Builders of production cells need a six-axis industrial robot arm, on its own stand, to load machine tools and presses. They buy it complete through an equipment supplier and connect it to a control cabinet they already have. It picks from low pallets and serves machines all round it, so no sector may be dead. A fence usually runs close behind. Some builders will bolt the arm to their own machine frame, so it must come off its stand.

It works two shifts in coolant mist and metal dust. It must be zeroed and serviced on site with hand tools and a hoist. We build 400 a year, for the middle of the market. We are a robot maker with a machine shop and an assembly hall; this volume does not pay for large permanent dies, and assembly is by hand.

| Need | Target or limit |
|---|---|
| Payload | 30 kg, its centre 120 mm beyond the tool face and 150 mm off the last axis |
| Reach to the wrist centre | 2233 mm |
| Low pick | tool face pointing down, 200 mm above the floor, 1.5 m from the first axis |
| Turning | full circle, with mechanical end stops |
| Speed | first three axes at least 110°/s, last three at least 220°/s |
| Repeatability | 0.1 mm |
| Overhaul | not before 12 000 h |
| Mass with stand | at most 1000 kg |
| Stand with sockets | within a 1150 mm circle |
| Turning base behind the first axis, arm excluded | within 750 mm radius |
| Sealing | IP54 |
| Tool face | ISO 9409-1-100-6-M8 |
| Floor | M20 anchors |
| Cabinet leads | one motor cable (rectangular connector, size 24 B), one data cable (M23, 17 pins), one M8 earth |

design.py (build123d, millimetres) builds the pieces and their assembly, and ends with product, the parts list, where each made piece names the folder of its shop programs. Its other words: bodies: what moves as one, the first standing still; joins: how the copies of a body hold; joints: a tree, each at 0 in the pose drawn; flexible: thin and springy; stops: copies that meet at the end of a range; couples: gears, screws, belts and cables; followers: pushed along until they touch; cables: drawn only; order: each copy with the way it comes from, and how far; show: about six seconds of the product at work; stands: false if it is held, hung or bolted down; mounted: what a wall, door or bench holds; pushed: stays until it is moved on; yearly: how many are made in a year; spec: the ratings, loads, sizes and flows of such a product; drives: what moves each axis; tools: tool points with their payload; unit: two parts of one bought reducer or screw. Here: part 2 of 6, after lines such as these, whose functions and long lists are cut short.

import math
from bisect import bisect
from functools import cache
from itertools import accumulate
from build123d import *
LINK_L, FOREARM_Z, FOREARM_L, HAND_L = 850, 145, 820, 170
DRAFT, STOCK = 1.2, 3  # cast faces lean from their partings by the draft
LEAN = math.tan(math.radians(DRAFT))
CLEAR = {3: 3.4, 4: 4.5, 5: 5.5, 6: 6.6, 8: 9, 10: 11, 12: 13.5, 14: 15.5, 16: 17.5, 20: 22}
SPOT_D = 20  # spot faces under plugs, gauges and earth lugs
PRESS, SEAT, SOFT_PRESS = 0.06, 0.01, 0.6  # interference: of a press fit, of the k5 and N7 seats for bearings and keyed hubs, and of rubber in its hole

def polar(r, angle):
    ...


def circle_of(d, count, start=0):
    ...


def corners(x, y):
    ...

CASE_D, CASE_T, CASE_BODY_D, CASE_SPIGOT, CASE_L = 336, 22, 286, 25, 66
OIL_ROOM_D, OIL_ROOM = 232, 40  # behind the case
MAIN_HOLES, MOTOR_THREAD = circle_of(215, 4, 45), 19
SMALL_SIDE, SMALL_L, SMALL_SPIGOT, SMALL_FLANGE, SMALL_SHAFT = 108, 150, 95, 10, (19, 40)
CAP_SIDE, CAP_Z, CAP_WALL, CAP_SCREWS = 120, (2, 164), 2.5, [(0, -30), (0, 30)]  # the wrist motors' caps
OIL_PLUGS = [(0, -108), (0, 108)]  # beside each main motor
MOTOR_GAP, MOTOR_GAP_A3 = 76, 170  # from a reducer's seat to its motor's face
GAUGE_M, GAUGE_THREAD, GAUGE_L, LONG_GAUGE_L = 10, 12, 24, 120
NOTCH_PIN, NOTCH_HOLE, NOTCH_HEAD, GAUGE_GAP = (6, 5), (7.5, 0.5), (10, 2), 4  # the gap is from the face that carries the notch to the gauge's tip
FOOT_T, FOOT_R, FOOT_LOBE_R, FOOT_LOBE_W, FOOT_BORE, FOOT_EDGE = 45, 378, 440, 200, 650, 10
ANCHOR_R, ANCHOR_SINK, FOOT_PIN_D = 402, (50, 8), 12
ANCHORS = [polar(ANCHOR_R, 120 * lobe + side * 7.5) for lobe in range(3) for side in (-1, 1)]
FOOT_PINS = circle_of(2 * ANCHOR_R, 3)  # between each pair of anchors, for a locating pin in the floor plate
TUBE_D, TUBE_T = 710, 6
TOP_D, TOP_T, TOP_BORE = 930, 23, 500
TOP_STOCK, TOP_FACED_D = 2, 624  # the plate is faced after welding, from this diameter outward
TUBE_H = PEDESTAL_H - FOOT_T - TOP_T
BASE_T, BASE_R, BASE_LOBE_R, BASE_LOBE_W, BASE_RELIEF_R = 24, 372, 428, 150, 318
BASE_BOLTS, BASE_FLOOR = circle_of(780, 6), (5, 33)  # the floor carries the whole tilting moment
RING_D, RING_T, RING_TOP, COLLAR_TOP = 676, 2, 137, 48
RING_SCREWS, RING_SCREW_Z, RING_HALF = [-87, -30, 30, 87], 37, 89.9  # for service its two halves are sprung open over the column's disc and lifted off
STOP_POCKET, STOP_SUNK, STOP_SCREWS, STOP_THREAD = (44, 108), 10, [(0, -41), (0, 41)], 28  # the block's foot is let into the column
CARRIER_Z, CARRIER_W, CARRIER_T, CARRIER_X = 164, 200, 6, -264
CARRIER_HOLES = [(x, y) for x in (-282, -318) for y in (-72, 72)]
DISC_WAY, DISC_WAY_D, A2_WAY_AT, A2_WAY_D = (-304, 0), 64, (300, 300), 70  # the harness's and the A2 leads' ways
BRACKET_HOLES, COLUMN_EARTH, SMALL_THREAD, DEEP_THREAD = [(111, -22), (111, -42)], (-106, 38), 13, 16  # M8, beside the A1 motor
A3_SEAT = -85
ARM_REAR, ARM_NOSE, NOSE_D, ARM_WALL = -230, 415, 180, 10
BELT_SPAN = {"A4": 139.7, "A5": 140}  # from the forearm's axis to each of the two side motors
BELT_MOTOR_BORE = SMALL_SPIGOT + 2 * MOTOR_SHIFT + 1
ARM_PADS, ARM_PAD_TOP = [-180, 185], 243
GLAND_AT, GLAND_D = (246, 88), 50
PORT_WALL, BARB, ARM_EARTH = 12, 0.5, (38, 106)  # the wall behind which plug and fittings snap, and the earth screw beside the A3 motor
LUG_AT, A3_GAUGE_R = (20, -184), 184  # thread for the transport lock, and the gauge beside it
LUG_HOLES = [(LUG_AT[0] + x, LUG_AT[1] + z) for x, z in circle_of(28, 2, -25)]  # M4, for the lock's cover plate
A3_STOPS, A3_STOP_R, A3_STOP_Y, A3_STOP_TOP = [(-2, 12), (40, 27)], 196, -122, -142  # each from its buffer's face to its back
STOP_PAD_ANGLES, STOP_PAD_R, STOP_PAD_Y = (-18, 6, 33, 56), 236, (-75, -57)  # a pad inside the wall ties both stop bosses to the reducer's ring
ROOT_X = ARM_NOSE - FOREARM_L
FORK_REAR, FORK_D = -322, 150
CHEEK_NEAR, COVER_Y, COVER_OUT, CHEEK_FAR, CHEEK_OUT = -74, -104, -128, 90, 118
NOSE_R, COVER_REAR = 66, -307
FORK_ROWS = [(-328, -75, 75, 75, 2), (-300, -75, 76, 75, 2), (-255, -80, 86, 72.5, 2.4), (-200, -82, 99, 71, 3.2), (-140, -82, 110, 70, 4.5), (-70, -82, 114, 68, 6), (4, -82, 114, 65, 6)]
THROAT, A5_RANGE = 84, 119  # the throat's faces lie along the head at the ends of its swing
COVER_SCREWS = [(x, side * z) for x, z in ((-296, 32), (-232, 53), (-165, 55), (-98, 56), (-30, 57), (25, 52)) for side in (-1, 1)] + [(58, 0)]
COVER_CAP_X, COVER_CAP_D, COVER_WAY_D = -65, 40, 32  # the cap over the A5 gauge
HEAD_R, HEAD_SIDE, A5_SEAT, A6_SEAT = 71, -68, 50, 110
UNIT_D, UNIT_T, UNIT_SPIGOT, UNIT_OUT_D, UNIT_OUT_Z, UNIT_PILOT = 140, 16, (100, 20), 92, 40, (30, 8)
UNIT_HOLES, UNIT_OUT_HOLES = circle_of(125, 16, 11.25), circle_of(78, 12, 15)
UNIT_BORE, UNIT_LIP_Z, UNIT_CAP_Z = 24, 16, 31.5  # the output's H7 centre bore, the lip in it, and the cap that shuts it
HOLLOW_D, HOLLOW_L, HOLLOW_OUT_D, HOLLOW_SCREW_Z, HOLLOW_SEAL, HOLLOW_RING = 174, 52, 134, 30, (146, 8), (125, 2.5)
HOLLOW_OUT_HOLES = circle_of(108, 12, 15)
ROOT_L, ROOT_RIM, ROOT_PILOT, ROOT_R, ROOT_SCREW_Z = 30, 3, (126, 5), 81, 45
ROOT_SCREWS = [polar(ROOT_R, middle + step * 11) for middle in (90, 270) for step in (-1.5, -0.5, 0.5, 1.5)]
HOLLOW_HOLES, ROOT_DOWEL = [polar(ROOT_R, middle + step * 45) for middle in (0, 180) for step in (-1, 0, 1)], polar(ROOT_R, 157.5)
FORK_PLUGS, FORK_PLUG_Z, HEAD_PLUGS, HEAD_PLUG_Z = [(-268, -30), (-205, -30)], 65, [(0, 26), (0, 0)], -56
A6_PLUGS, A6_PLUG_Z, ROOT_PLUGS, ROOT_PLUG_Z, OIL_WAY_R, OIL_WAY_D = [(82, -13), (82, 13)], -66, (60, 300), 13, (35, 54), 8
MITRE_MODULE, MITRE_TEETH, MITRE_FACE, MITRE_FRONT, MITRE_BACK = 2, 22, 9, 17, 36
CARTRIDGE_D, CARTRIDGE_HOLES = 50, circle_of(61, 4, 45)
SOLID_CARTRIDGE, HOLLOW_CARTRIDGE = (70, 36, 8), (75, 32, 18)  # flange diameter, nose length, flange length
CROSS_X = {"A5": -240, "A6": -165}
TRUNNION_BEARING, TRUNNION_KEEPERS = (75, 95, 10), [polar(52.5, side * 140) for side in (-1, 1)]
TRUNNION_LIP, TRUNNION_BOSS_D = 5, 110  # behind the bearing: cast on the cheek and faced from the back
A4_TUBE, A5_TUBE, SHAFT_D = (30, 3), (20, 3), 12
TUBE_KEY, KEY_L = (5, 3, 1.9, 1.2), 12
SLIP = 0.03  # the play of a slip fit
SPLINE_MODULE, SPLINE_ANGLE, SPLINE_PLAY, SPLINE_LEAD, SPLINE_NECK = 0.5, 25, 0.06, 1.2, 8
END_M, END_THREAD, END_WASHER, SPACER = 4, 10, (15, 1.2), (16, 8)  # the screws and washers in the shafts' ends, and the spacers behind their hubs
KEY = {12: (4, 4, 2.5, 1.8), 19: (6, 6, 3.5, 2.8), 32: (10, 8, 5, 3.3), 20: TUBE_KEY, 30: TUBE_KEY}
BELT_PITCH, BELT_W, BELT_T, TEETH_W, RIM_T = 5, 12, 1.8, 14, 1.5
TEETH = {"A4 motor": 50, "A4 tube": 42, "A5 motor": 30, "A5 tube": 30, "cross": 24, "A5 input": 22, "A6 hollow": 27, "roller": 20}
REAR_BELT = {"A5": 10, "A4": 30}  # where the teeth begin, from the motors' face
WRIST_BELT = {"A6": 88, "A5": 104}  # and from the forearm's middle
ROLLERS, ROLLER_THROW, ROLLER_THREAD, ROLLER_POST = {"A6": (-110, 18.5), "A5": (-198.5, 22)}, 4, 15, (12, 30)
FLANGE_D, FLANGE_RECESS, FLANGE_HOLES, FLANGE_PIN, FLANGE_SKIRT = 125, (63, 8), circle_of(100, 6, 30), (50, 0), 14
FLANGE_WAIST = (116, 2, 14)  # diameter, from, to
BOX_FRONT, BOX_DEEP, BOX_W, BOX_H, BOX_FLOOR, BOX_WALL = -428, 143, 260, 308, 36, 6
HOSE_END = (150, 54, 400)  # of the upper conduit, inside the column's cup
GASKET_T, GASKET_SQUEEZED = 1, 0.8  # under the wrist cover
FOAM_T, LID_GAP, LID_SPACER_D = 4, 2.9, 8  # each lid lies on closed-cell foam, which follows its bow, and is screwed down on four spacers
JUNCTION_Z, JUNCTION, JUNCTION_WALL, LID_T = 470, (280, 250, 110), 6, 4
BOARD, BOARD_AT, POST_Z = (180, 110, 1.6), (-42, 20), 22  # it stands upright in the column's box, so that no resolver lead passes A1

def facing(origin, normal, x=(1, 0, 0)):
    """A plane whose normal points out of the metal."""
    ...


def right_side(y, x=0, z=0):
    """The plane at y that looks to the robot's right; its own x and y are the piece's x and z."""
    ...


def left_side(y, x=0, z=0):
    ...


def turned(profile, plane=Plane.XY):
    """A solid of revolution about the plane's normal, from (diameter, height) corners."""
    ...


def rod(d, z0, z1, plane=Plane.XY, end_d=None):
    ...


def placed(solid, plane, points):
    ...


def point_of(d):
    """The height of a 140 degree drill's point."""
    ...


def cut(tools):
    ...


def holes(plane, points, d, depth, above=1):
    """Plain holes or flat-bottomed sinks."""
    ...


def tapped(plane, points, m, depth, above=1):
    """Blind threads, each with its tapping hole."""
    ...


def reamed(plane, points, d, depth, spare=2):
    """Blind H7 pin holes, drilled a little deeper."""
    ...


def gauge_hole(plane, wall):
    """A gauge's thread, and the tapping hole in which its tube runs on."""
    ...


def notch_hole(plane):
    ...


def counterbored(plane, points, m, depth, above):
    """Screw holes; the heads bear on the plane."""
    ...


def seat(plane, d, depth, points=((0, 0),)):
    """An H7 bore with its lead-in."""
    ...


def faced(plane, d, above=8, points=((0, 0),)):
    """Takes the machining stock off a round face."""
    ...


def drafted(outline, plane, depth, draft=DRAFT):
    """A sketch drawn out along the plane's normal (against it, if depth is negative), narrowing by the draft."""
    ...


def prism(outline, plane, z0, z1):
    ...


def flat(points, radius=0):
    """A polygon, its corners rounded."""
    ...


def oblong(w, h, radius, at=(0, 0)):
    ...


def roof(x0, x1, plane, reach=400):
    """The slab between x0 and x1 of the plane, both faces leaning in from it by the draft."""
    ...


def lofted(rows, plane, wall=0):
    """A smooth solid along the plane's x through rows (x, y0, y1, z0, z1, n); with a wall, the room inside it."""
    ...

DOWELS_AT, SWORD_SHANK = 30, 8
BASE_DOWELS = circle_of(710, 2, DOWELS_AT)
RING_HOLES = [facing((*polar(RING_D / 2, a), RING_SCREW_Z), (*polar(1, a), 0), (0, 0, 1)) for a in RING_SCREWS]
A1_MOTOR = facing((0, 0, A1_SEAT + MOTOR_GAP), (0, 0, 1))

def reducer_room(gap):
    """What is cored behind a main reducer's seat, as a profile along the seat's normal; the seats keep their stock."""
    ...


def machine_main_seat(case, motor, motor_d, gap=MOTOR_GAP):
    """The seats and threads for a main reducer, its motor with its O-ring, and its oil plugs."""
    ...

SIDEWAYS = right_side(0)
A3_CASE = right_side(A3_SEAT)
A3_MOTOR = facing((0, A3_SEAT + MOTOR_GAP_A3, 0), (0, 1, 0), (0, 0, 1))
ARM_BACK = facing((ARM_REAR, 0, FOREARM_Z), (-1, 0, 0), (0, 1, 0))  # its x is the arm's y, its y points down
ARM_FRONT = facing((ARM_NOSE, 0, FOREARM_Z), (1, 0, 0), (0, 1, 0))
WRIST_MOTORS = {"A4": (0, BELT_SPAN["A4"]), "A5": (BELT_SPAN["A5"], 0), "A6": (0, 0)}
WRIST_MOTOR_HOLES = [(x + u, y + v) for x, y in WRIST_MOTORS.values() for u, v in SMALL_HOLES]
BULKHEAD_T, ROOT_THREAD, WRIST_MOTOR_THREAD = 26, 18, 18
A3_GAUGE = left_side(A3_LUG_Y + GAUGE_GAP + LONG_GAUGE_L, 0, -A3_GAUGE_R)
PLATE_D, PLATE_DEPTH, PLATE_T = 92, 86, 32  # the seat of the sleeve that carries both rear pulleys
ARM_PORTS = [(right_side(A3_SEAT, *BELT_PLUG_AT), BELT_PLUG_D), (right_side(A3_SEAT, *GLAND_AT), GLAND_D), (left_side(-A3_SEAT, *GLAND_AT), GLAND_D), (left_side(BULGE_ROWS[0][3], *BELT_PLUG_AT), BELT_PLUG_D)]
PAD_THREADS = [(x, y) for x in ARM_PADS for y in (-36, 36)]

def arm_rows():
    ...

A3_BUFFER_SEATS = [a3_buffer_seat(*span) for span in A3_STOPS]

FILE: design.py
@cache
def arm_casting():
    main, bulge = arm_rows()
    r = CASE_D / 2 + 4
    with BuildPart() as casting:
        add([lofted(main, SIDEWAYS), lofted(bulge, SIDEWAYS)])
        add(turned([(0, -BULKHEAD_T - 6), (NOSE_D - 10, -BULKHEAD_T - 6), (NOSE_D, -BULKHEAD_T + 2), (NOSE_D, 9), (0, 9)], ARM_FRONT))  # the collar for the wrist
        add(roof(ARM_REAR - 6, ARM_NOSE + 4, SIDEWAYS), mode=Mode.INTERSECT)
        add(turned([(0, -A3_SEAT + STOCK), (2 * r - 4, -A3_SEAT + STOCK), (2 * r, 0), (2 * r - 3, -30), (2 * r - 24, -48), (262, -66), (250, A3_SEAT - STOCK), (0, A3_SEAT - STOCK)], SIDEWAYS))
        for span in A3_STOPS:
            a, b = sorted(span)
            add(drafted(flat([polar(A3_STOP_R - 21, a), polar(A3_STOP_R + 23, a), polar(A3_STOP_R + 23, b), polar(A3_STOP_R - 21, b)], 4), right_side(-40), -40 - A3_STOP_TOP))
        for x in ARM_PADS:  # pads for a further load
            pad = oblong(44, 50, 8, (x, ARM_PAD_TOP - 20))
            add([drafted(pad, SIDEWAYS, depth, 1.5) for depth in (54, -54)])
        for plane, d in ARM_PORTS:
            add(rod(d + 20, -45, STOCK, plane, d + 16))
        add([drafted(flat([(-45, -150), (LUG_AT[0] - 16, LUG_AT[1] - 22), (LUG_AT[0] + 16, LUG_AT[1] - 22), (85, -140)], 14), SIDEWAYS, depth) for depth in (40, -A3_GAUGE.origin.Y)])
    return casting.part


@cache
def arm_room():
    # The hollow, round the A3 drive's tube and the bearing plate's wall
    main, bulge = arm_rows()
    tunnel = facing((0, 0, FOREARM_Z), (1, 0, 0), (0, 1, 0))
    wall = ARM_REAR + PLATE_DEPTH
    with BuildPart() as room:
        add([lofted(main, SIDEWAYS, ARM_WALL), lofted(bulge, SIDEWAYS, ARM_WALL)])
        add(turned([(0, 60), (CASE_D - 14, 60), (CASE_D - 12, 0), (CASE_D - 16, -27), (CASE_D - 34, -41), (CASE_D - 78, -54), (0, -54)], SIDEWAYS))
        add(rod(900, ARM_REAR + 20, ARM_NOSE - BULKHEAD_T, tunnel), mode=Mode.INTERSECT)
        cut(turned([(0, 1), (CASE_D + 2, 1), (CASE_D - 2, -36), (OIL_ROOM_D + 30, -38), (OIL_ROOM_D + 18, -OIL_ROOM - 9), (130, -OIL_ROOM - 9), (110, -OIL_ROOM - 20),
                    (110, -MOTOR_GAP_A3 + 28), (130, -MOTOR_GAP_A3 + 17), (254, -MOTOR_GAP_A3 + 17), (262, -MOTOR_GAP_A3), (0, -MOTOR_GAP_A3)], A3_CASE))
        cut(placed(rod(23, -MOTOR_GAP_A3 + OIL_ROOM, -4), A3_MOTOR, OIL_PLUGS))  # posts round the oil ways
        cut(placed(rod(26, -30, -4), A3_MOTOR, MAIN_HOLES))  # bosses for the motor's screws
        pad = flat([(0, 0), *(polar(STOP_PAD_R, angle) for angle in STOP_PAD_ANGLES)])
        cut(drafted(pad, right_side(STOP_PAD_Y[0]), STOP_PAD_Y[0] - STOP_PAD_Y[1], 30))
        cut(prism(flat([(-100, -32), (100, -32), (100, 100), (-100, 100)]), tunnel, wall, wall + PLATE_T + 8))
        cut(rod(PLATE_D + 26, wall, wall + PLATE_T + 8, tunnel))
        add(rod(PLATE_D - 4, wall - 5, ARM_NOSE - BULKHEAD_T - 30, tunnel))
        add(rod(ROOT_PILOT[0] - 6, ARM_NOSE - BULKHEAD_T - 5, ARM_NOSE + 5, tunnel))
        add(placed(rod(SMALL_SPIGOT - 6, -30, 7), ARM_BACK, WRIST_MOTORS.values()))
        add(prism(oblong(BELT_SPAN["A5"], 58, 4, (BELT_SPAN["A5"] / 2, 0)), ARM_BACK, -25, -9))  # the A5 belt's way
        add([rod(d + 6, -40, -PORT_WALL, plane) for plane, d in ARM_PORTS])
        profile = reducer_room(MOTOR_GAP_A3)
        add(turned([(0, profile[0][1]), *profile, (0, profile[-1][1])], A3_CASE))
    return room.part


def make_arm_housing():
    with BuildPart() as arm:
        add(arm_casting())
        cut(arm_room())
        faced(ARM_BACK, 700)
        faced(ARM_FRONT, 200)
        machine_main_seat(A3_CASE, A3_MOTOR, 256, MOTOR_GAP_A3)
        tapped(A3_MOTOR, [ARM_EARTH], 8, SMALL_THREAD)
        seat(ARM_BACK, SMALL_SPIGOT, 24)
        seat(ARM_BACK, BELT_MOTOR_BORE, 24, [WRIST_MOTORS[axis] for axis in BELT_SPAN])
        tapped(ARM_BACK, WRIST_MOTOR_HOLES, 8, WRIST_MOTOR_THREAD)
        seat(ARM_BACK.offset(-PLATE_DEPTH), PLATE_D, PLATE_T)
        seat(ARM_FRONT, ROOT_PILOT[0], ROOT_PILOT[1] + 2)
        tapped(ARM_FRONT, ROOT_SCREWS, 6, ROOT_THREAD)
        reamed(ARM_FRONT, [ROOT_DOWEL], 6, 12)
        gauge_hole(A3_GAUGE, 50)
        for plane, d in ARM_PORTS:
            faced(plane, d + 24)
            holes(plane, [(0, 0)], d, PORT_WALL + 3)
        tapped(right_side(-40), [LUG_AT], 12, 24)
        tapped(right_side(-40), LUG_HOLES, 4, 8)
        top = Plane.XY.offset(ARM_PAD_TOP)
        cut([prism(oblong(60, 130, 10, (x, 0)), top, 0, 10) for x in ARM_PADS])
        tapped(top, PAD_THREADS, 8, 12)
        for plane in A3_BUFFER_SEATS:
            tapped(plane, [(0, 0)], 8, 12)
    return arm.part


# ================================================================ wrist castings
FORK_BACK = facing((FORK_REAR, 0, 0), (-1, 0, 0), (0, 1, 0))
FORK_CARTRIDGE = facing((CROSS_X["A5"] - MITRE_BACK - HOLLOW_CARTRIDGE[1], 0, 0), (-1, 0, 0), (0, 1, 0))
COVER_FACE = right_side(COVER_Y)
CROSS_SEAT = right_side(-MITRE_BACK - SOLID_CARTRIDGE[1])
CROSS_AT = [(x, 0) for x in CROSS_X.values()]
CROSS_HOLES = [(x + u, v) for x in CROSS_X.values() for u, v in CARTRIDGE_HOLES]
TRUNNION_SEAT = right_side(HEAD_SIDE - HOLLOW_CARTRIDGE[2])
TRUNNION_BACK = left_side(TRUNNION_SEAT.origin.Y + TRUNNION_BEARING[2] + TRUNNION_LIP)
ROLLER_SEATS = {axis: right_side(1 - WRIST_BELT[axis] + post, ROLLERS[axis][0] - ROLLER_THROW, ROLLERS[axis][1]) for axis, post in (("A6", 0), ("A5", ROLLER_POST[1]))}
ROLLER_FACED = (26, ROLLER_POST[0] + 8)
CHEEK_SEAT, CHEEK_BOSS_D = left_side(CHEEK_OUT - 10), 88  # the boss is faced through the other cheek
FORK_BOSS, FORK_BOSS_D = facing((CROSS_X["A5"], 90, 0), (-0.2, 1, 0), (1, 0.2, 0)), 78
END_BEARING_X, END_BEARING_D, END_BEARING_L = CROSS_X["A6"] + MITRE_BACK, 24, 20  # the pair of bearings that backs the A6 bar's gear
END_SEAT = facing((END_BEARING_X, 0, 0), (-1, 0, 0), (0, 1, 0))
END_SHIM, END_LEAD_D = 1, 25  # a shim on the bore's floor, picked to set the gears' mesh, takes their thrust
END_ROOM_D, END_ROOM_L = 18, END_BEARING_L + 2.5  # drilled for the end screw, whose head lies in the drill's point; the oil room's wall to the throat stands behind it
END_LOCK, END_LOCK_L = right_side(-END_BEARING_D / 2, END_BEARING_X + END_BEARING_L / 2), 12  # a set screw, from the belts' room, holds their outer spacer
FORK_TOP = Plane.XY.offset(FORK_PLUG_Z)
A5_GAUGE_AT, A5_GAUGE_BOSS_D = (COVER_CAP_X, -4), 20
A5_GAUGE = right_side(HEAD_SIDE - GAUGE_GAP - GAUGE_L, *A5_GAUGE_AT)
# the A4 gauge leans outward, so that the measuring head clears the fork's side
A4_NOTCH_AT, A4_GAUGE_LEAN = polar(ROOT_R, 8), 25
A4_GAUGE_WAY = Vector(*polar(1, A4_GAUGE_LEAN), LEAN).normalized()
A4_GAUGE = facing(Vector(ROOT_X + ROOT_L + HOLLOW_L + NOTCH_HEAD[1], *A4_NOTCH_AT) + A4_GAUGE_WAY * (GAUGE_L + GAUGE_GAP), A4_GAUGE_WAY, (*polar(1, A4_GAUGE_LEAN + 90), 0))

A5_BUFFER_SEATS = [facing((x, 30, side * z), (math.sin(math.radians(A5_RANGE)), 0, -side * math.cos(math.radians(A5_RANGE))), (0, 1, 0))
                   for z in (44,) for x in (-(THROAT - z * math.cos(math.radians(A5_RANGE))) / math.sin(math.radians(A5_RANGE)),) for side in (1, -1)]


def cover_outline(inset=0):
    r, rear, half = NOSE_R - inset, COVER_REAR + inset * 1.4, 60 - inset
    slant = math.degrees(math.atan2(half, rear) - math.acos(r / math.hypot(rear, half)))
    touch = polar(r, slant)
    with BuildSketch() as outline:
        with BuildLine():
            ThreePointArc((touch[0], -touch[1]), (r, 0), touch)
            Line(touch, (rear + 7, half))
            ThreePointArc((rear + 7, half), (rear, 0), (rear + 7, -half))
            Line((rear + 7, -half), (touch[0], -touch[1]))
        make_face()
        fillet(outline.vertices().filter_by(lambda v: v.X < -100 and abs(v.Y) > 1), 26 - inset * 0.8)
    return outline.sketch


def across(y0, y1):
    """A slab between two sides of the wrist, drafted from its parting."""
    return roof(y0, y1, Plane((0, 0, 0), (0, 1, 0), (0, 0, 1)), 100)


def a4_gauge_lug():
    """Stands on the parting; its sloping face is the gauge's seat."""
    seat = Vector(A4_GAUGE.origin.X, A4_GAUGE.origin.Y) + polar(A4_GAUGE.origin.Z * LEAN, A4_GAUGE_LEAN)
    outer, inner = (seat + A4_GAUGE.x_dir * side for side in (11, -34))
    outline = flat([(FORK_REAR + 7, inner.Y), (inner.X, inner.Y), (outer.X, outer.Y), (FORK_REAR + 7, outer.Y - 6)], 2)
    return [drafted(outline, Plane.XY, depth) for depth in (2 * A4_GAUGE.origin.Z, -4)]


@cache
def fork_casting():
    sine, cosine = math.sin(math.radians(A5_RANGE)), math.cos(math.radians(A5_RANGE))
    tip, wing, lean = -THROAT / sine, -(THROAT - 100 * cosine) / sine, 100 * LEAN
    throat = prism(flat([(tip, 0), (wing, -100), (200, -100), (200, 100), (wing, 100)]), right_side(0), -150, 150)
    far = CHEEK_FAR + 4
    between = prism(flat([(CHEEK_NEAR, 0), (CHEEK_NEAR - lean, -100), (far + lean, -100), (far, 0), (far + lean, 100), (CHEEK_NEAR - lean, 100)]), Plane.YZ, -200, 200)
    with BuildPart() as eye:
        add(turned([(0, 0), (2 * NOSE_R + 6, 0), (2 * NOSE_R + 6, CHEEK_OUT - CHEEK_FAR), (0, CHEEK_OUT - CHEEK_FAR)], left_side(CHEEK_FAR)))
        add(across(0, CHEEK_OUT), mode=Mode.INTERSECT)
    with BuildPart() as casting:
        add(lofted([(x, y0, y1, -h, h, n) for x, y0, y1, h, n in FORK_ROWS], Plane.XY))
        add(roof(FORK_REAR - 4, 200, Plane.XY, 100), mode=Mode.INTERSECT)
        add(prism(cover_outline(), right_side(0), 0, 120) & across(COVER_Y - 4, -35))
        add([eye.part, *a4_gauge_lug()])
        add(rod(FORK_BOSS_D, -11, 4, FORK_BOSS) & roof(-20, 3, Plane(FORK_BOSS.origin, FORK_BOSS.z_dir, (0, 0, 1)), 100))
        cut(throat & between)
        add(rod(CHEEK_BOSS_D, -10, 12, left_side(CHEEK_FAR)) & across(CHEEK_FAR - 2, 120))
        add(rod(TRUNNION_BOSS_D, -8, 6, TRUNNION_BACK) & across(-100, TRUNNION_BACK.origin.Y + STOCK))
    return casting.part


@cache
def fork_room():
    # The rooms for gears and belts
    floor = -CROSS_SEAT.origin.Y + STOCK
    with BuildPart() as room:
        add(lofted([(x, y0, y1, -h, h, n) for x, y0, y1, h, n in FORK_ROWS], Plane.XY, 14))
        add(prism(flat([(-292, -70), (-158, -70), (-136, -26), (-136, 26), (-158, 70), (-292, 70)], 6), right_side(0), -120, 50), mode=Mode.INTERSECT)
        add(rod(CARTRIDGE_D - 6, -40, 8, FORK_BACK))
        add(placed(rod(CARTRIDGE_D - 6, -30, 10), CROSS_SEAT, CROSS_AT))
        add(prism(cover_outline(15), TRUNNION_SEAT, 0, 30))
        add(prism(oblong(159, 84, 16, (-205.5, 0)), right_side(-floor), 0, 20))
        add(rod(CHEEK_BOSS_D + 2, -20, 5, TRUNNION_SEAT))
        cut(rod(24, -2, 2, ROLLER_SEATS["A6"], 22))
        cut(rod(A5_GAUGE_BOSS_D + 1, -11, 2, A5_GAUGE, A5_GAUGE_BOSS_D))
    return room.part


def make_fork():
    with BuildPart() as fork:
        add(fork_casting())
        cut(fork_room())
        faced(FORK_BACK, 180)
        tapped(FORK_BACK, HOLLOW_OUT_HOLES, 6, 16)
        seat(FORK_BACK, HOLLOW_CARTRIDGE[0], FORK_CARTRIDGE.origin.X - FORK_REAR)
        seat(FORK_CARTRIDGE, CARTRIDGE_D, 22)
        tapped(FORK_CARTRIDGE, CARTRIDGE_HOLES, 5, 10)
        faced(END_SEAT, 32, 10)
        cut(rod(END_BEARING_D, -0.3, 0, END_SEAT, END_LEAD_D))
        holes(END_SEAT, [(0, 0)], END_BEARING_D, END_BEARING_L + END_SHIM / 2)
        holes(END_SEAT, [(0, 0)], END_BEARING_D - 0.3, END_BEARING_L + END_SHIM)
        cut(turned([(0, 0), (END_ROOM_D, 0), (END_ROOM_D, -END_ROOM_L), (0, -END_ROOM_L - point_of(END_ROOM_D))], END_SEAT))
        holes(END_LOCK.offset(END_LOCK_L + 3), [(0, 0)], CLEAR[8], 0, 62)
        holes(END_LOCK, [(0, 0)], 8, 2, END_LOCK_L + 4)
        faced(COVER_FACE, 900)
        tapped(COVER_FACE, COVER_SCREWS, 5, 12)
        faced(CROSS_SEAT, SOLID_CARTRIDGE[0] + 1, STOCK + 1, CROSS_AT)
        seat(CROSS_SEAT, CARTRIDGE_D, 26, CROSS_AT)
        tapped(CROSS_SEAT, CROSS_HOLES, 5, 10)
        seat(TRUNNION_SEAT, TRUNNION_BEARING[1] - SEAT, TRUNNION_BEARING[2])
        faced(TRUNNION_BACK, TRUNNION_BOSS_D + 3, 4)
        holes(TRUNNION_SEAT, TRUNNION_KEEPERS, END_M, TRUNNION_BEARING[2] + TRUNNION_LIP + 1)
        faced(A5_GAUGE, A5_GAUGE_BOSS_D + 4, 3)
        gauge_hole(A5_GAUGE, GAUGE_L)
        gauge_hole(A4_GAUGE, GAUGE_L + 4)
        faced(FORK_TOP, SPOT_D, 12, FORK_PLUGS)
        holes(FORK_TOP, FORK_PLUGS, 12, 17)
        for plane, d in zip(ROLLER_SEATS.values(), ROLLER_FACED):
            faced(plane, d, 3)
            tapped(plane, [(0, 0)], 6, ROLLER_THREAD)
        faced(right_side(CHEEK_FAR), CHEEK_BOSS_D + 1, 4)
        faced(CHEEK_SEAT, 98, 12)
        holes(CHEEK_SEAT, UNIT_OUT_HOLES, CLEAR[6], 22)
        seat(CHEEK_SEAT, UNIT_PILOT[0], 22)
        for plane in A5_BUFFER_SEATS:
            tapped(plane, [(0, 0)], 5, 7)
    return fork.part


COVER_SEAT, COVER_CAP = right_side(COVER_Y - 11), right_side(COVER_OUT, COVER_CAP_X)


@cache
def cover_casting():
    with BuildPart() as casting:
        add(drafted(cover_outline(), COVER_FACE.offset(-STOCK), COVER_Y - COVER_OUT + STOCK, 2))
        fillet(casting.faces().sort_by(Axis.Y)[0].edges(), 20)
        hollow = drafted(cover_outline(14), COVER_FACE.offset(-STOCK - 1), COVER_Y - COVER_OUT + STOCK - 4, 3)
        cut(hollow.fillet(4, hollow.faces().sort_by(Axis.Y)[0].edges()))
    return casting.part


def make_wrist_cover():
    with BuildPart() as cover:
        add(cover_casting())
        faced(left_side(COVER_Y), 900)
        counterbored(COVER_SEAT, COVER_SCREWS, 5, 15, 20)
        holes(COVER_CAP, [(0, 0)], COVER_WAY_D, 7)
    return cover.part


HEAD_FRONT = facing((A6_SEAT, 0, 0), (1, 0, 0), (0, 1, 0))
HEAD_CARTRIDGE = HEAD_FRONT.offset(MITRE_BACK + SOLID_CARTRIDGE[1] - A6_SEAT)
HEAD_LEFT, HEAD_RIGHT, HEAD_UNDER = left_side(A5_SEAT), right_side(HEAD_SIDE), facing((0, 0, HEAD_PLUG_Z), (0, 0, -1))
A5_NOTCH = right_side(HEAD_SIDE, *A5_GAUGE_AT)
A6_PLUG_SEAT, A6_PLUG_WALL = facing((0, 0, A6_PLUG_Z), (0, 0, -1)), 24
# the A6 gauge stands in a holder on the head's left side, over a notch in the flange's skirt
A6_NOTCH = facing((FLANGE_D / 2, 0, -FLANGE_SKIRT / 2), (1, 0, 0), (0, 0, 1))
HOLDER, HOLDER_X, HOLDER_SCREWS, HOLDER_SCREW_Z = (72, 20, 16), 81, [(7, 0), (20, 0)], 10
HOLDER_SEAT = left_side(FLANGE_D / 2 + GAUGE_GAP + GAUGE_L - HOLDER[2], HOLDER_X)
A6_GAUGE = Plane((A6_SEAT + UNIT_OUT_Z + A6_NOTCH.origin.Z - HOLDER_X, 0, HOLDER[2]))


@cache
def head_casting():
    with BuildPart() as drum:
        add(turned([(0, -76), (112, -76), (120, -10), (120, 6), (2 * HEAD_R - 1, 24), (2 * HEAD_R - 1, 58), (0, 58)], left_side(0)))
        fillet(drum.edges().filter_by(GeomType.CIRCLE).filter_by(lambda e: -20 < e.center().Y < 30), 14)
        add(across(HEAD_SIDE - 4, A5_SEAT + 4), mode=Mode.INTERSECT)
    with BuildPart() as barrel:
        add(turned([(0, 0), (96, 0), (2 * HEAD_R, 66), (2 * HEAD_R, 118), (0, 118)], Plane.YZ))
        fillet(barrel.edges().filter_by(GeomType.CIRCLE).sort_by(Axis.X)[1], 60)
        add(roof(-20, A6_SEAT + 4, Plane.XY, 100), mode=Mode.INTERSECT)
    with BuildPart() as casting:
        add([drum.part, barrel.part])
        lug, pad = oblong(34, 18, 3, (A5_GAUGE_AT[0] + 8, HEAD_SIDE + 6)), oblong(30, 22, 3, (HOLDER_X + 13, HOLDER_SEAT.origin.Y - 8))
        add([drafted(lug, Plane.XY, depth) for depth in (5, -13)] + [drafted(pad, Plane.XY, depth) for depth in (10, -10)])  # for the A5 notch and the A6 gauge
    return casting.part


@cache
def head_room():
    # The rooms for both reducers and the mitre gears
    spigot, nose = UNIT_SPIGOT[0] - 2 * STOCK, CARTRIDGE_D - 2 * STOCK
    with BuildPart() as room:
        add(turned([(0, -80), (nose, -80), (nose, -40), (80, -40), (88, -36), (88, 10), (spigot, 16), (spigot, 76), (0, 76)], left_side(0)))
        floor = HEAD_CARTRIDGE.origin.X + STOCK
        add(turned([(0, 0), (nose - 1, 0), (nose - 1, floor), (spigot, floor), (spigot, 122), (0, 122)], Plane.YZ))
    return room.part


def make_head():
    with BuildPart() as head:
        add(head_casting())
        cut(head_room())
        faced(HEAD_FRONT, 160)
        faced(HEAD_LEFT, UNIT_D + 4, 30)
        faced(HEAD_RIGHT, 120)
        faced(A5_NOTCH, 40)
        notch_hole(A5_NOTCH)
        faced(HOLDER_SEAT, 44, points=[(13, 0)])
        tapped(HOLDER_SEAT, HOLDER_SCREWS, 5, 12)
        faced(HEAD_UNDER, SPOT_D, 12, HEAD_PLUGS)
        holes(HEAD_UNDER, HEAD_PLUGS, 12, 15)
        faced(A6_PLUG_SEAT, SPOT_D, 12, A6_PLUGS)
        holes(A6_PLUG_SEAT, A6_PLUGS, 12, A6_PLUG_WALL)
        for plane in (HEAD_FRONT, HEAD_LEFT):
            seat(plane, UNIT_SPIGOT[0], UNIT_SPIGOT[1] + 1)
            tapped(plane, UNIT_HOLES, 5, 11)
        faced(HEAD_CARTRIDGE, 78, STOCK + 1)
        for plane in (HEAD_CARTRIDGE, HEAD_RIGHT):
            seat(plane, CARTRIDGE_D, 38)
            tapped(plane, CARTRIDGE_HOLES, 5, 10)
    return head.part


def make_gauge_holder():
    with BuildPart() as holder:
        with BuildSketch():
            RectangleRounded(*HOLDER[:2], 5, align=(Align.MIN, Align.CENTER))
        extrude(amount=HOLDER[2])
        counterbored(Plane.XY.offset(HOLDER_SCREW_Z), HOLDER_SCREWS, 5, HOLDER_SCREW_Z + 1, HOLDER[2])
        holes(A6_GAUGE, [(0, 0)], GAUGE_M, HOLDER[2] + 1)
    return holder.part


# ================================================================ pedestal and ring
FOOT_JACKS = circle_of(676, 6, 30)  # levelling screws' holes inside the tube
TOP_DRAINS = circle_of(600, 4, 45)  # under the base frame's
TUBE_WAY = (0, -78, 56)  # the harness's way from the junction box
JUNCTION_HOLES = corners(56, 102)
JUNCTION_BACK, TUBE_BACK = (facing((-TUBE_D / 2, 0, z), (-1, 0, 0), (0, -1, 0)) for z in (JUNCTION_Z, JUNCTION_Z - FOOT_T))


def foot_outline():
    corner = (FOOT_LOBE_R, FOOT_LOBE_W / 2)
    x, y = polar(FOOT_R, math.degrees(math.atan2(corner[1], corner[0]) + math.acos(FOOT_R / math.hypot(*corner))))
    with BuildSketch() as outline:
        Circle(FOOT_R)
        with PolarLocations(0, 3):
            add(flat([(x, -y), (corner[0], -corner[1]), corner, (x, y)]))
        fillet(outline.vertices().filter_by(lambda v: math.hypot(v.X, v.Y) > FOOT_LOBE_R), 60)
    return outline.sketch


def make_pedestal_foot():
    with BuildPart() as foot:
        extrude(foot_outline(), FOOT_T)
        fillet(foot.faces().sort_by(Axis.Z)[-1].edges(), FOOT_EDGE)
        top = Plane.XY.offset(FOOT_T)
        holes(top, [(0, 0)], FOOT_BORE, FOOT_T + 1)
        holes(top, ANCHORS, 24, FOOT_T + 1)
        holes(top, ANCHORS, *ANCHOR_SINK)
        holes(top, FOOT_PINS, FOOT_PIN_D, FOOT_T + 1)
        holes(top, FOOT_JACKS, 9, FOOT_T + 1)
    return foot.part


def make_pedestal_tube():
    with BuildPart() as tube:
        with BuildSketch():
            Circle(TUBE_D / 2)
            Circle(TUBE_D / 2 - TUBE_T, mode=Mode.SUBTRACT)
        extrude(amount=TUBE_H)
        holes(TUBE_BACK, JUNCTION_HOLES, 6, 30)
        holes(TUBE_BACK, [TUBE_WAY[:2]], TUBE_WAY[2], 30)
    return tube.part


def make_pedestal_top():
    with BuildPart() as plate:
        Cylinder(TOP_D / 2, TOP_T, align=(Align.CENTER, Align.CENTER, Align.MAX))
        Cylinder(TOP_FACED_D / 2, TOP_STOCK, align=(Align.CENTER, Align.CENTER, Align.MIN))
        holes(Plane.XY.offset(TOP_STOCK), [(0, 0)], TOP_BORE, TOP_STOCK + TOP_T + 1)
        holes(Plane.XY, BASE_BOLTS, 20, TOP_T + 1)
        holes(Plane.XY, BASE_DOWELS[:1], 12, TOP_T + 1)
        holes(Plane.XY, BASE_DOWELS[1:], SWORD_SHANK, TOP_T + 1)
        holes(Plane.XY.offset(TOP_STOCK), TOP_DRAINS, 9, TOP_STOCK + TOP_T + 1)
    return plate.part


def make_base_ring():
    """One half."""
    with BuildPart() as ring:
        with BuildSketch(Plane.XZ):
            with Locations((RING_D / 2, BASE_T)):
                Rectangle(RING_T, RING_TOP - BASE_T, align=(Align.MAX, Align.MIN))
        revolve(axis=Axis.Z, revolution_arc=2 * RING_HALF)
        for plane in RING_HOLES:
            holes(Plane(Rot(0, 0, RING_HALF) * plane.location), [(0, 0)], CLEAR[5], 5)
    return ring.part


# ================================================================ junction box: z = 0 is the pedestal's skin
LID_SCREWS = corners(JUNCTION[0] / 2 - 12, JUNCTION[1] / 2 - 12)
BOARD_HOLES = [(x, y) for x in (6 - BOARD[0] / 2, 0, BOARD[0] / 2 - 6) for y in (6 - BOARD[1] / 2, BOARD[1] / 2 - 6)]
BOARD_DATA_PLUG, BOARD_RESOLVER_PLUGS = (70, 38), [(x, y) for y in (-48, -39, -30) for x in (-18, 18)]
JUNCTION_FLOOR = 9
POWER_SOCKET, DATA_SOCKET, EARTH_STUD, EARTH_POST = (-45, -70), (70, -70), (110, -20), (110, -66)
POWER_HOLES, DATA_HOLES = corners(65, 16), corners(14, 14)
SOCKET_HOLES = [(x + u, y + v) for (x, y), pattern in ((POWER_SOCKET, POWER_HOLES), (DATA_SOCKET, DATA_HOLES)) for u, v in pattern]


def box_mouth(w, h, wall, bosses):
    with BuildSketch() as mouth:
        Rectangle(w - 2 * wall, h - 2 * wall)
        with Locations(*bosses):
            Circle(10, mode=Mode.SUBTRACT)
        fillet(mouth.vertices(), 8)
    return mouth.sketch


def junction_mouth():
    return box_mouth(*JUNCTION[:2], JUNCTION_WALL, LID_SCREWS)


@cache
def junction_casting():
    w, h, deep = JUNCTION
    top = Plane.XY.offset(deep + STOCK)
    with BuildPart() as casting:
        add(drafted(oblong(w, h, 14), top, 2 - deep - STOCK))
        hollow = drafted(junction_mouth(), top, JUNCTION_FLOOR - deep - STOCK, 1.6)
        cut(hollow.fillet(3, hollow.faces().sort_by(Axis.Z)[0].edges()))
        add(rod(20, 5, POST_Z + 2, Plane((*EARTH_POST, 0)), 17))
        add([drafted(oblong(26, h - 16, 6, (x, 0)), Plane.XY.offset(4), -16, 3) for x, _ in JUNCTION_HOLES[:2]])  # saddles
        cut(rod(TUBE_D, -200, 200, facing((0, 0, -TUBE_D / 2), (0, 1, 0))))
        cut(rod(TUBE_WAY[2] + 2, 0, 12, Plane((*TUBE_WAY[:2], 0)), TUBE_WAY[2]))
    return casting.part


def make_junction_box():
    with BuildPart() as box:
        add(junction_casting())
        rim, posts = Plane.XY.offset(JUNCTION[2]), Plane.XY.offset(POST_Z)
        faced(rim, 500)
        tapped(rim, LID_SCREWS, 5, 12)
        faced(posts, 20, 4, [EARTH_POST])
        tapped(posts, [EARTH_POST], 8, SMALL_THREAD)
        holes(Plane.XY.offset(JUNCTION_FLOOR), JUNCTION_HOLES, CLEAR[6], 25)
    return box.part


def gasket(outline, mouth, screws, hole=LID_SPACER_D + 0.4, thickness=FOAM_T):
    with BuildPart() as sheet:
        with BuildSketch():
            add(outline)
            add(mouth, mode=Mode.SUBTRACT)
            with Locations(*screws):
                Circle(hole / 2, mode=Mode.SUBTRACT)
        extrude(amount=thickness)
    return sheet.part


def make_cover_gasket():
    return gasket(cover_outline(), cover_outline(14), COVER_SCREWS, CLEAR[5], GASKET_T)


def make_lid_gasket():
    return gasket(oblong(*JUNCTION[:2], 14), junction_mouth(), LID_SCREWS)


def junction_lid_blank():
    with BuildPart() as lid:
        with BuildSketch():
            RectangleRounded(*JUNCTION[:2], 14)
            with Locations(*LID_SCREWS):
                Circle(CLEAR[5] / 2, mode=Mode.SUBTRACT)
            with Locations(POWER_SOCKET):
                RectangleRounded(112, 35, 3, mode=Mode.SUBTRACT)  # Han 24 B cut-out
            with Locations(DATA_SOCKET):
                Circle(12, mode=Mode.SUBTRACT)  # M23 socket
            with Locations(EARTH_STUD):
                Circle(CLEAR[8] / 2, mode=Mode.SUBTRACT)
        extrude(amount=LID_T)
    return lid.part


def make_junction_lid():
    with BuildPart() as lid:
        add(junction_lid_blank())
        holes(Plane.XY, SOCKET_HOLES, 4, 1, LID_T + 1)
    return lid.part


def make_resolver_board():
    with BuildPart() as board:
        with BuildSketch():
            Rectangle(*BOARD[:2])
            with Locations(*BOARD_HOLES):
                Circle(1.6, mode=Mode.SUBTRACT)
        extrude(amount=BOARD[2])
    return board.part


# ================================================================ the box behind the column
CARRIER_BEND, CARRIER_DROP_X, CARRIER_END, CARRIER_WAY_D = 8, -413, -640, 50
BOX_RAILS = (-45, 45)
BOX_FEET = [(BOX_FRONT - x, y) for x in (30, 115) for y in BOX_RAILS]
BOX_PLANE = facing((BOX_FRONT, 0, BOX_FLOOR + BOX_H / 2), (-1, 0, 0), (0, -1, 0))  # the box's own frame: z points to the rear
BOX_BOTTOM, BOX_FOOT_HOLES = right_side(-BOX_H / 2), [(-y, BOX_FRONT - x) for x, y in BOX_FEET]
BOX_LID_SCREWS = corners(BOX_W / 2 - 12, BOX_H / 2 - 12)
BOX_INLET, BOX_OUTLET, BOX_TOP_OUTLET = (55, 78), (84, 12), (70, 42)
BOX_TOP = facing((BOX_TOP_OUTLET[0], BOX_H / 2 - (BOX_DEEP + STOCK - BOX_TOP_OUTLET[1]) * LEAN, BOX_TOP_OUTLET[1]), (0, 1, -LEAN))
TERMINAL_Y, TERMINAL_HOLES, TERMINAL_FOOT, BOX_EARTH, GLAND_HOLE_D = -100, [(-82, 0), (82, 0)], 4, (70, -48), GLAND_D + 0.5
TERMINAL_POSTS, BOARD_POSTS = [(x, TERMINAL_Y) for x, _ in TERMINAL_HOLES], [(BOARD_AT[0] - y, BOARD_AT[1] + x) for x, y in BOARD_HOLES]


def make_box_carrier():
    t, r = CARRIER_T, CARRIER_BEND
    with BuildPart() as carrier:
        with BuildSketch(right_side(0)) as profile:
            Polygon((CARRIER_X, CARRIER_Z), (CARRIER_X, CARRIER_Z + t), (CARRIER_DROP_X - t, CARRIER_Z + t), (CARRIER_DROP_X - t, BOX_FLOOR), (CARRIER_END, BOX_FLOOR),
                    (CARRIER_END, BOX_FLOOR - t), (CARRIER_DROP_X, BOX_FLOOR - t), (CARRIER_DROP_X, CARRIER_Z), align=None)
            at = lambda *points: profile.vertices().filter_by(lambda v: (round(v.X), round(v.Y)) in points)
            fillet(at((CARRIER_DROP_X, CARRIER_Z), (CARRIER_DROP_X - t, BOX_FLOOR)), r)
            fillet(at((CARRIER_DROP_X - t, CARRIER_Z + t), (CARRIER_DROP_X, BOX_FLOOR - t)), r + t)
        extrude(amount=CARRIER_W / 2, both=True)
        holes(Plane.XY.offset(CARRIER_Z), CARRIER_HOLES, CLEAR[8], 1, t + 1)
        holes(Plane.XY.offset(CARRIER_Z), [DISC_WAY], CARRIER_WAY_D, 1, t + 1)
        holes(Plane.XY.offset(BOX_FLOOR), BOX_FEET, CLEAR[6], t + 1)
    return carrier.part


def column_box_mouth():
    return box_mouth(BOX_W, BOX_H, BOX_WALL, BOX_LID_SCREWS + [(x, 10 - BOX_H / 2) for x in BOX_RAILS])


@cache
def column_box_casting():
    top = Plane.XY.offset(BOX_DEEP + STOCK)
    with BuildPart() as casting:
        add(drafted(oblong(BOX_W, BOX_H, 14), top, -BOX_DEEP - STOCK))
        add([drafted(oblong(22, 16, 4, (x, 2 - BOX_H / 2)), top, -BOX_DEEP - STOCK) for x in BOX_RAILS])  # the rails on which it stands
        hollow = drafted(column_box_mouth(), top, BOX_WALL - BOX_DEEP - STOCK)
        cut(hollow.fillet(3, hollow.faces().sort_by(Axis.Z)[0].edges()))
        for d, posts in ((14, BOARD_POSTS), (18, TERMINAL_POSTS), (20, [BOX_EARTH])):
            add(placed(rod(d, 3, POST_Z + 2, end_d=d - 3), Plane.XY, posts))
    return casting.part


def make_column_box():
    """A closed casting; every screw but the glands' ends in a blind thread."""
    rim, posts = Plane.XY.offset(BOX_DEEP), Plane.XY.offset(POST_Z)
    with BuildPart() as box:
        add(column_box_casting())
        faced(rim, 500)
        tapped(rim, BOX_LID_SCREWS, 5, 12)
        faced(posts, SPOT_D, 4, [*BOARD_POSTS, *TERMINAL_POSTS, BOX_EARTH])
        tapped(posts, BOARD_POSTS, 3, 8)
        tapped(posts, TERMINAL_POSTS, 6, 11)
        tapped(posts, [BOX_EARTH], 8, SMALL_THREAD)
        holes(Plane.XY, [BOX_INLET, BOX_OUTLET], GLAND_HOLE_D, 1, BOX_WALL + 1)
        holes(left_side(BOX_TOP.origin.Y, *BOX_TOP_OUTLET), [(0, 0)], GLAND_HOLE_D, BOX_WALL + 2, 2)
        faced(BOX_BOTTOM, 500)
        tapped(BOX_BOTTOM, BOX_FOOT_HOLES, 6, 12)
    return box.part


def make_box_gasket():
    return gasket(oblong(BOX_W, BOX_H, 14), column_box_mouth(), BOX_LID_SCREWS)


def make_column_box_lid():
    with BuildPart() as lid:
        with BuildSketch():
            RectangleRounded(BOX_W, BOX_H, 14)
            with Locations(*BOX_LID_SCREWS):
                Circle(CLEAR[5] / 2, mode=Mode.SUBTRACT)
        extrude(amount=LID_T)
    return lid.part


# ================================================================ bracket for the upper conduit's end, on the A1 motor's stool
CLAMP_W, CLAMP_HIGH, CLAMP_FOOT = 30, 40, 7  # a conduit holder's width, and its axis and its screw's seat over its base
BRACKET_X, BRACKET_TOE = (99, 164), -54
BRACKET_CLAMP = facing((HOSE_END[0], HOSE_END[1] - CLAMP_HIGH, HOSE_END[2] + CLAMP_W / 2), (0, 1, 0), (0, 0, 1))


def make_conduit_bracket():
    t, r, foot = CARRIER_T, CARRIER_BEND, A1_MOTOR.origin.Z
    front, top = BRACKET_CLAMP.origin.Y, BRACKET_CLAMP.origin.Z + CLAMP_W / 2
    with BuildPart() as bracket:
        with BuildSketch(Plane.YZ.offset(BRACKET_X[0])) as profile:
            Polygon((BRACKET_TOE, foot), (front, foot), (front, top), (front - t, top), (front - t, foot + t), (BRACKET_TOE, foot + t), align=None)
            at = lambda *point: profile.vertices().filter_by(lambda v: (round(v.X), round(v.Y)) == point)
            fillet(at(front - t, foot + t), r)
            fillet(at(front, foot), r + t)
        extrude(amount=BRACKET_X[1] - BRACKET_X[0])
        holes(A1_MOTOR, BRACKET_HOLES, CLEAR[8], 1, t + 1)
        holes(BRACKET_CLAMP, [(0, 0)], CLEAR[8], t + 1)
    return bracket.part


# ================================================================ cap of a wrist motor, in the motor's frame
CAP_WELL_D, CAP_NOTCH = 10, (70, 142)  # the notch lets the plugs out
CAP_BOSS, CAP_FLUTE, CAP_FLUTE_Z = (38, 10), 43, 26  # the boss on the end; each corner is fluted down to the motor's screws

def cap_block(inset=0):
    start, end = CAP_Z
    block = drafted(oblong(CAP_SIDE - 2 * inset, CAP_SIDE - 2 * inset, 16 - inset), Plane.XY.offset(start), end - inset - start, 1)
    block = block.fillet(12 - inset, block.faces().sort_by(Axis.Z)[-1].edges())
    side = 50 + 2 * inset
    flute = drafted(oblong(side, side, 8 + inset, (CAP_FLUTE + 25, CAP_FLUTE + 25)), Plane.XY.offset(end + 1), CAP_FLUTE_Z - inset - end - 1, 1)
    d, high = CAP_BOSS
    boss = rod(d - 2 * inset, end - 4, end + high - inset, end_d=d - 2 - 2 * inset)
    return block - [flute.rotate(Axis.Z, 90 * k) for k in range(4)] + boss.fillet(4 - inset, boss.faces().sort_by(Axis.Z)[-1].edges())


def cap_wells(extra=0):
    return placed(rod(CAP_WELL_D + 2 * extra, SMALL_L + CAP_WALL - extra, CAP_Z[1] - extra / 2, end_d=CAP_WELL_D + 1.2 + 2 * extra), Plane.XY, CAP_SCREWS)


def make_motor_cap():
    w, top = CAP_NOTCH
    with BuildPart() as cap:
        add(cap_block())
        cut(cap_block(CAP_WALL))
        add(cap_wells(CAP_WALL))
        cut(cap_wells())
        holes(Plane.XY.offset(SMALL_L), CAP_SCREWS, CLEAR[4], 1, CAP_WALL + 1)
        cut(prism(flat([(-w / 2 - 6, -9), (w / 2 + 6, -9), (w / 2, top), (-w / 2, top)], 3), Plane.YZ, 50, 70))
    return cap.part


# ================================================================ A2 stop block: x points away from the shoulder
STOP_FOOT = (STOP_POCKET[0] - 0.1, STOP_POCKET[1] - 0.1)
STOP_BLOCK, STOP_BUFFER_Z, STOP_SCREW_Z = (STOP_FOOT[0], 56, 64), 46, 10
STOP_SEATS = [facing((0, side * STOP_BLOCK[1] / 2, STOP_BUFFER_Z), (0, side, 0)) for side in (-1, 1)]


def make_stop_block():
    with BuildPart() as block:
        with BuildSketch(Plane.XY.offset(-STOP_SUNK)):
            RectangleRounded(*STOP_FOOT, 11)
        extrude(amount=STOP_SUNK + STOP_SCREW_Z)
        Box(*STOP_BLOCK, align=(Align.CENTER, Align.CENTER, Align.MIN))
        holes(Plane.XY.offset(STOP_SCREW_Z), STOP_SCREWS, CLEAR[16], STOP_SUNK + STOP_SCREW_Z + 1)
        for plane in STOP_SEATS:
            tapped(plane, [(0, 0)], 8, 12)
    return block.part


# ================================================================ turned pieces, all but root and flange
# Each is a list of outside steps and one of inside steps along z: (diameter, z where the step ends), from its first z.
def pulley_d(name):
    return round(TEETH[name] * BELT_PITCH / math.pi - 1.14, 2)


def rim_d(name):
    return round(pulley_d(name) + 5)


# From the motors' face: the A5 pulley runs inside the A4 pulley, and that in the sleeve, each on two bearings; the tubes plug into their splined hubs.
# The sleeve is set with retaining compound, and the A4 hub is pressed in last, beyond the journal, so that neither strains the thin bearings.
A5_BEARINGS, A4_BEARINGS, A5_HUB, A4_HUB = (30, 67), (48, 86), (58, 84), (110, 128)
# From the cones' apex: where a hub on a bevel shaft ends, and the far bearing of the A5 input shaft.
HUB_END, A5_INPUT_END = WRIST_BELT["A5"] + TEETH_W, A5_SEAT + UNIT_LIP_Z + 6


def spline_bore(d):
    return d - 3.6 * SPLINE_MODULE


TURNED = {
    "wrist root": (-ROOT_PILOT[1], [(ROOT_PILOT[0] - 0.1, 0), (NOSE_D, ROOT_L + ROOT_RIM)], [(40, 4), (46, ROOT_L - 13), (55, ROOT_L), (HOLLOW_D, ROOT_L + ROOT_RIM)]),
    "tool flange": (-FLANGE_SKIRT, [(FLANGE_D, 20)], [(113, -3), (UNIT_OUT_D, 0), (0, 20 - FLANGE_RECESS[1]), (FLANGE_RECESS[0], 20)]),
    "solid cartridge": (0, [(CARTRIDGE_D - 0.03, SOLID_CARTRIDGE[1]), (SOLID_CARTRIDGE[0], 44)], [(28 - SEAT, 8), (24, 36), (28 - SEAT, 44)]),
    "hollow cartridge": (0, [(CARTRIDGE_D - 0.03, HOLLOW_CARTRIDGE[1]), (HOLLOW_CARTRIDGE[0], 50)], [(32 - SEAT, 7), (28, 43), (32 - SEAT, 50)]),
    "trunnion": (0, [(CARTRIDGE_D - 0.03, HOLLOW_CARTRIDGE[1]), (TRUNNION_BEARING[0] - 2 * SEAT, 50)], [(32 - SEAT, 7), (28, 35), (40, 36), (47 - SEAT, 50)]),
    "bearing plate": (A4_BEARINGS[0], [(PLATE_D - 2, PLATE_DEPTH), (PLATE_D - SLIP, PLATE_DEPTH + PLATE_T)], [(72 - SEAT, A4_BEARINGS[0] + 9), (66, A4_BEARINGS[1]), (72 - SEAT, A4_BEARINGS[1] + 9), (74, PLATE_DEPTH + PLATE_T)]),
    "centring pin": (0, [(UNIT_PILOT[0] - 0.03, 7), (UNIT_PILOT[0] + PRESS, 25), (44, 31)], []),
    "bevel shaft": (MITRE_FRONT + 1, [(SHAFT_D + SEAT, 44), (15, 72), (SHAFT_D + SEAT, HUB_END - 1)], []),
    "A5 input shaft": (1 - A5_INPUT_END, [(SHAFT_D + SEAT, -28), (16, -23), (SHAFT_D + SEAT, HUB_END)], []),
    "A6 pulley shaft": (MITRE_FRONT, [(A5_TUBE[0] + SEAT, 86), (26, WRIST_BELT["A6"] - RIM_T), (rim_d("A6 hollow"), WRIST_BELT["A6"]), (pulley_d("A6 hollow"), WRIST_BELT["A6"] + TEETH_W)], [(14, 88), (19, 94), (28 - SEAT, 102)]),
    "cross pulley": (0, [(pulley_d("cross"), TEETH_W), (rim_d("cross"), TEETH_W + RIM_T), (24, 30)], [(SHAFT_D, 30)]),
    "A5 input pulley": (-2, [(16, 0), (pulley_d("A5 input"), TEETH_W), (rim_d("A5 input"), TEETH_W + 2 * RIM_T)], [(SHAFT_D, TEETH_W), (17, TEETH_W + 2 * RIM_T)]),
    "motor pulley": (0, [(pulley_d("A4 motor"), TEETH_W), (rim_d("A4 motor"), TEETH_W + RIM_T), (34, 34)], [(SMALL_SHAFT[0], 34)]),
    "A5 motor pulley": (0, [(pulley_d("A5 motor"), TEETH_W), (rim_d("A5 motor"), TEETH_W + 2 * RIM_T)], [(SMALL_SHAFT[0], TEETH_W + 2 * RIM_T)]),
    "A5 tube pulley": (REAR_BELT["A5"], [(pulley_d("A5 tube"), 24), (rim_d("A5 tube"), 25.5), (38.5, A5_BEARINGS[0]), (35 + SEAT, A5_HUB[1])], [(30.5, A5_HUB[0]), (spline_bore(A5_TUBE[0]), A5_HUB[1])]),
    "A4 tube pulley": (REAR_BELT["A4"], [(pulley_d("A4 tube"), 44), (rim_d("A4 tube"), 45.5), (59, A4_BEARINGS[0]), (55 + SEAT, A4_BEARINGS[1] + 15), (54.4, A4_HUB[1])], [(47 - SEAT, A5_BEARINGS[0] + 7), (42, A5_BEARINGS[1]), (47 - SEAT, A5_BEARINGS[1] + 7), (48, A4_HUB[1])]),
    "A4 drive bush": (A4_HUB[0], [(48 + PRESS, A4_HUB[1])], [(spline_bore(A4_TUBE[0]), A4_HUB[1])]),
}
# keyways: bore, from, to
KEYWAYS = {
    "cross pulley": (SHAFT_D, 0, 30),
    "A5 input pulley": (SHAFT_D, -2, TEETH_W),
    "motor pulley": (SMALL_SHAFT[0], 0, 34),
    "A5 motor pulley": (SMALL_SHAFT[0], 0, TEETH_W + 2 * RIM_T),
}
SPLINED_HUBS = {"A5 tube pulley": (A5_TUBE[0], *A5_HUB), "A4 drive bush": (A4_TUBE[0], *A4_HUB)}
COUPLING_HUB = (SMALL_SHAFT[1], 57)
SET_SCREW, SET_SCREW_Z = (4, 5), {"motor pulley": 22, "A5 motor pulley": 7}  # each bears on its key
SET_SCREW_WAY = (4.2, 5)  # the A5 motor pulley has no hub: its screw goes in through a tooth gap
# the three drive shafts, along the forearm from the elbow: diameter, wall, from, to, and the length of the seat at the front
A4_UNIT_X, A5_APEX, A6_APEX = ARM_NOSE + ROOT_L, FOREARM_L + CROSS_X["A5"], FOREARM_L + CROSS_X["A6"]
DRIVE_SHAFTS = {
    "A4 tube": (*A4_TUBE, ARM_REAR + A4_HUB[0], A4_UNIT_X + 38, 52),
    "A5 tube": (*A5_TUBE, ARM_REAR + A5_HUB[0] + 1, A5_APEX - MITRE_FRONT + 6, 75.5),
    "A6 bar": (SHAFT_D, 0, ARM_REAR + SMALL_SHAFT[1] + 2, FOREARM_L + END_BEARING_X + END_BEARING_L, 40),  # it has no shoulder, so its end washer seats on its nose
}
TUBE_SEALS = {"A4 tube": (26, 4), "A5 tube": (16, 3)}  # in each tube's nose, round the next shaft: outside diameter, width
# Where each shaft's spline ends. As the wrist goes in, the A5 tube meets its hub first, then the A4 tube, then the dowel and the pilot; the A6 hub comes later, with its motor.
SPLINE_END = {"A4 tube": ARM_REAR + A4_HUB[1] + 1, "A5 tube": ARM_REAR + A5_HUB[1] + 1, "A6 bar": ARM_REAR + COUPLING_HUB[1] + 1}
# Where seals' lips run, the shafts are induction-hardened and then plunge-ground without lead: from, to.
SEAL_LANDS = {"bevel shaft": (60, 72), "A5 input shaft": (84, 100), "A6 pulley shaft": (62, 74),
              "A4 tube": (ARM_NOSE - 10, ARM_NOSE + 8), "A5 tube": (A4_UNIT_X + 28, A4_UNIT_X + 72), "A6 bar": (A5_APEX - 22, A5_APEX - 4)}
STEADY_X = 250  # a bush in the A5 tube halves the A6 bar's span, which would else whirl at the motor's full speed
# the middle of each key along its shaft
KEYS = {
    "bevel shaft": (27, 103),
    "A5 input shaft": (-43, 111),
    "A6 pulley shaft": (27,),
    "A4 tube": (A4_UNIT_X + 14,),
    "A5 tube": (A5_APEX - 27,),
    "A6 bar": (A6_APEX + 27,),
}
# DIN 471 circlips by shaft: groove diameter, thickness, outside diameter; and on each shaft where they begin
CIRCLIP = {20: (19, 1.2, 23.6), 30: (28.6, 1.5, 35.6), 35: (33, 1.5, 40.6), 55: (52, 2, 62)}
CIRCLIPS = {
    "A5 tube": (20, A5_APEX - MITRE_BACK - sum(HOLLOW_CARTRIDGE[1:]) - 1.25, A5_APEX - MITRE_FRONT + 0.05),
    "A4 tube": (30, A4_UNIT_X - 13 - 1.55, A4_UNIT_X + 28.05),
    "A5 tube pulley": (35, A5_BEARINGS[1] + 7.05),
    "A4 tube pulley": (55, A4_BEARINGS[1] + 9.05),
}
# outside grooves: diameter, from, to; those of the cartridges take an O-ring
NOSE_RING = (CARTRIDGE_D - 3, 22, 24.8)
GROOVES = {name: [(CIRCLIP[d][0], z - 0.05, z + CIRCLIP[d][1] + 0.05) for z in starts] for name, (d, *starts) in CIRCLIPS.items()} | {name: [NOSE_RING] for name in ("solid cartridge", "hollow cartridge", "trunnion")} | {"tool flange": [FLANGE_WAIST]}
# the shafts' ends that are tapped for an end screw
TAPPED_ENDS = {name: [facing((0, 0, TURNED[name][0]), (0, 0, -1)), Plane.XY.offset(TURNED[name][1][-1][1])] for name in ("bevel shaft", "A5 input shaft")} | {"A6 bar": [Plane.XY.offset(DRIVE_SHAFTS["A6 bar"][3])]}
PULLEY_TEETH = {"cross pulley": ("cross", 0), "A5 input pulley": ("A5 input", 0), "motor pulley": ("A4 motor", 0), "A5 motor pulley": ("A5 motor", 0), "A5 tube pulley": ("A5 tube", REAR_BELT["A5"]),
                "A4 tube pulley": ("A4 tube", REAR_BELT["A4"]), "A6 pulley shaft": ("A6 hollow", WRIST_BELT["A6"])}
GROOVE_R, GROOVE_DEEP, GROOVE_FLARE, TIP_R = 1.6, 2.2, 6, 0.5  # a pulley's groove, HTD 5M
EDGE, PULLER = 0.4, (10, 16)  # broken edges, and the thread by which the centring pin is drawn


def contour(start, steps, outside):
    """The corners of a stepped outline, (diameter, z), each proud edge broken."""
    sign, points, z = (1 if outside else -1), [], start
    for k, (d, end) in enumerate(steps):
        proud = lambda j: d > 0 and end - z > 2 * EDGE and (not 0 <= j < len(steps) or sign * (d - steps[j][0]) > 4 * EDGE)
        points += [(d - sign * 2 * EDGE, z), (d, z + EDGE)] if proud(k - 1) else [(d, z)]
        points += [(d, end - EDGE), (d - sign * 2 * EDGE, end)] if proud(k + 1) else [(d, end)]
        z = end
    return points


def keyway(bore, z0, z1, less=0):
    width, _, _, depth = KEY[bore]
    return Solid.make_box(bore / 2 + depth - less, width, z1 - z0, Plane((0, -width / 2, z0)))


def key_seat(d, z):
    return facing((d / 2 - KEY[d][2], 0, z), (1, 0, 0), (0, 0, 1))


def key_outline(d):
    with BuildSketch() as outline:
        SlotOverall(KEY_L, KEY[d][0])
    return outline.sketch
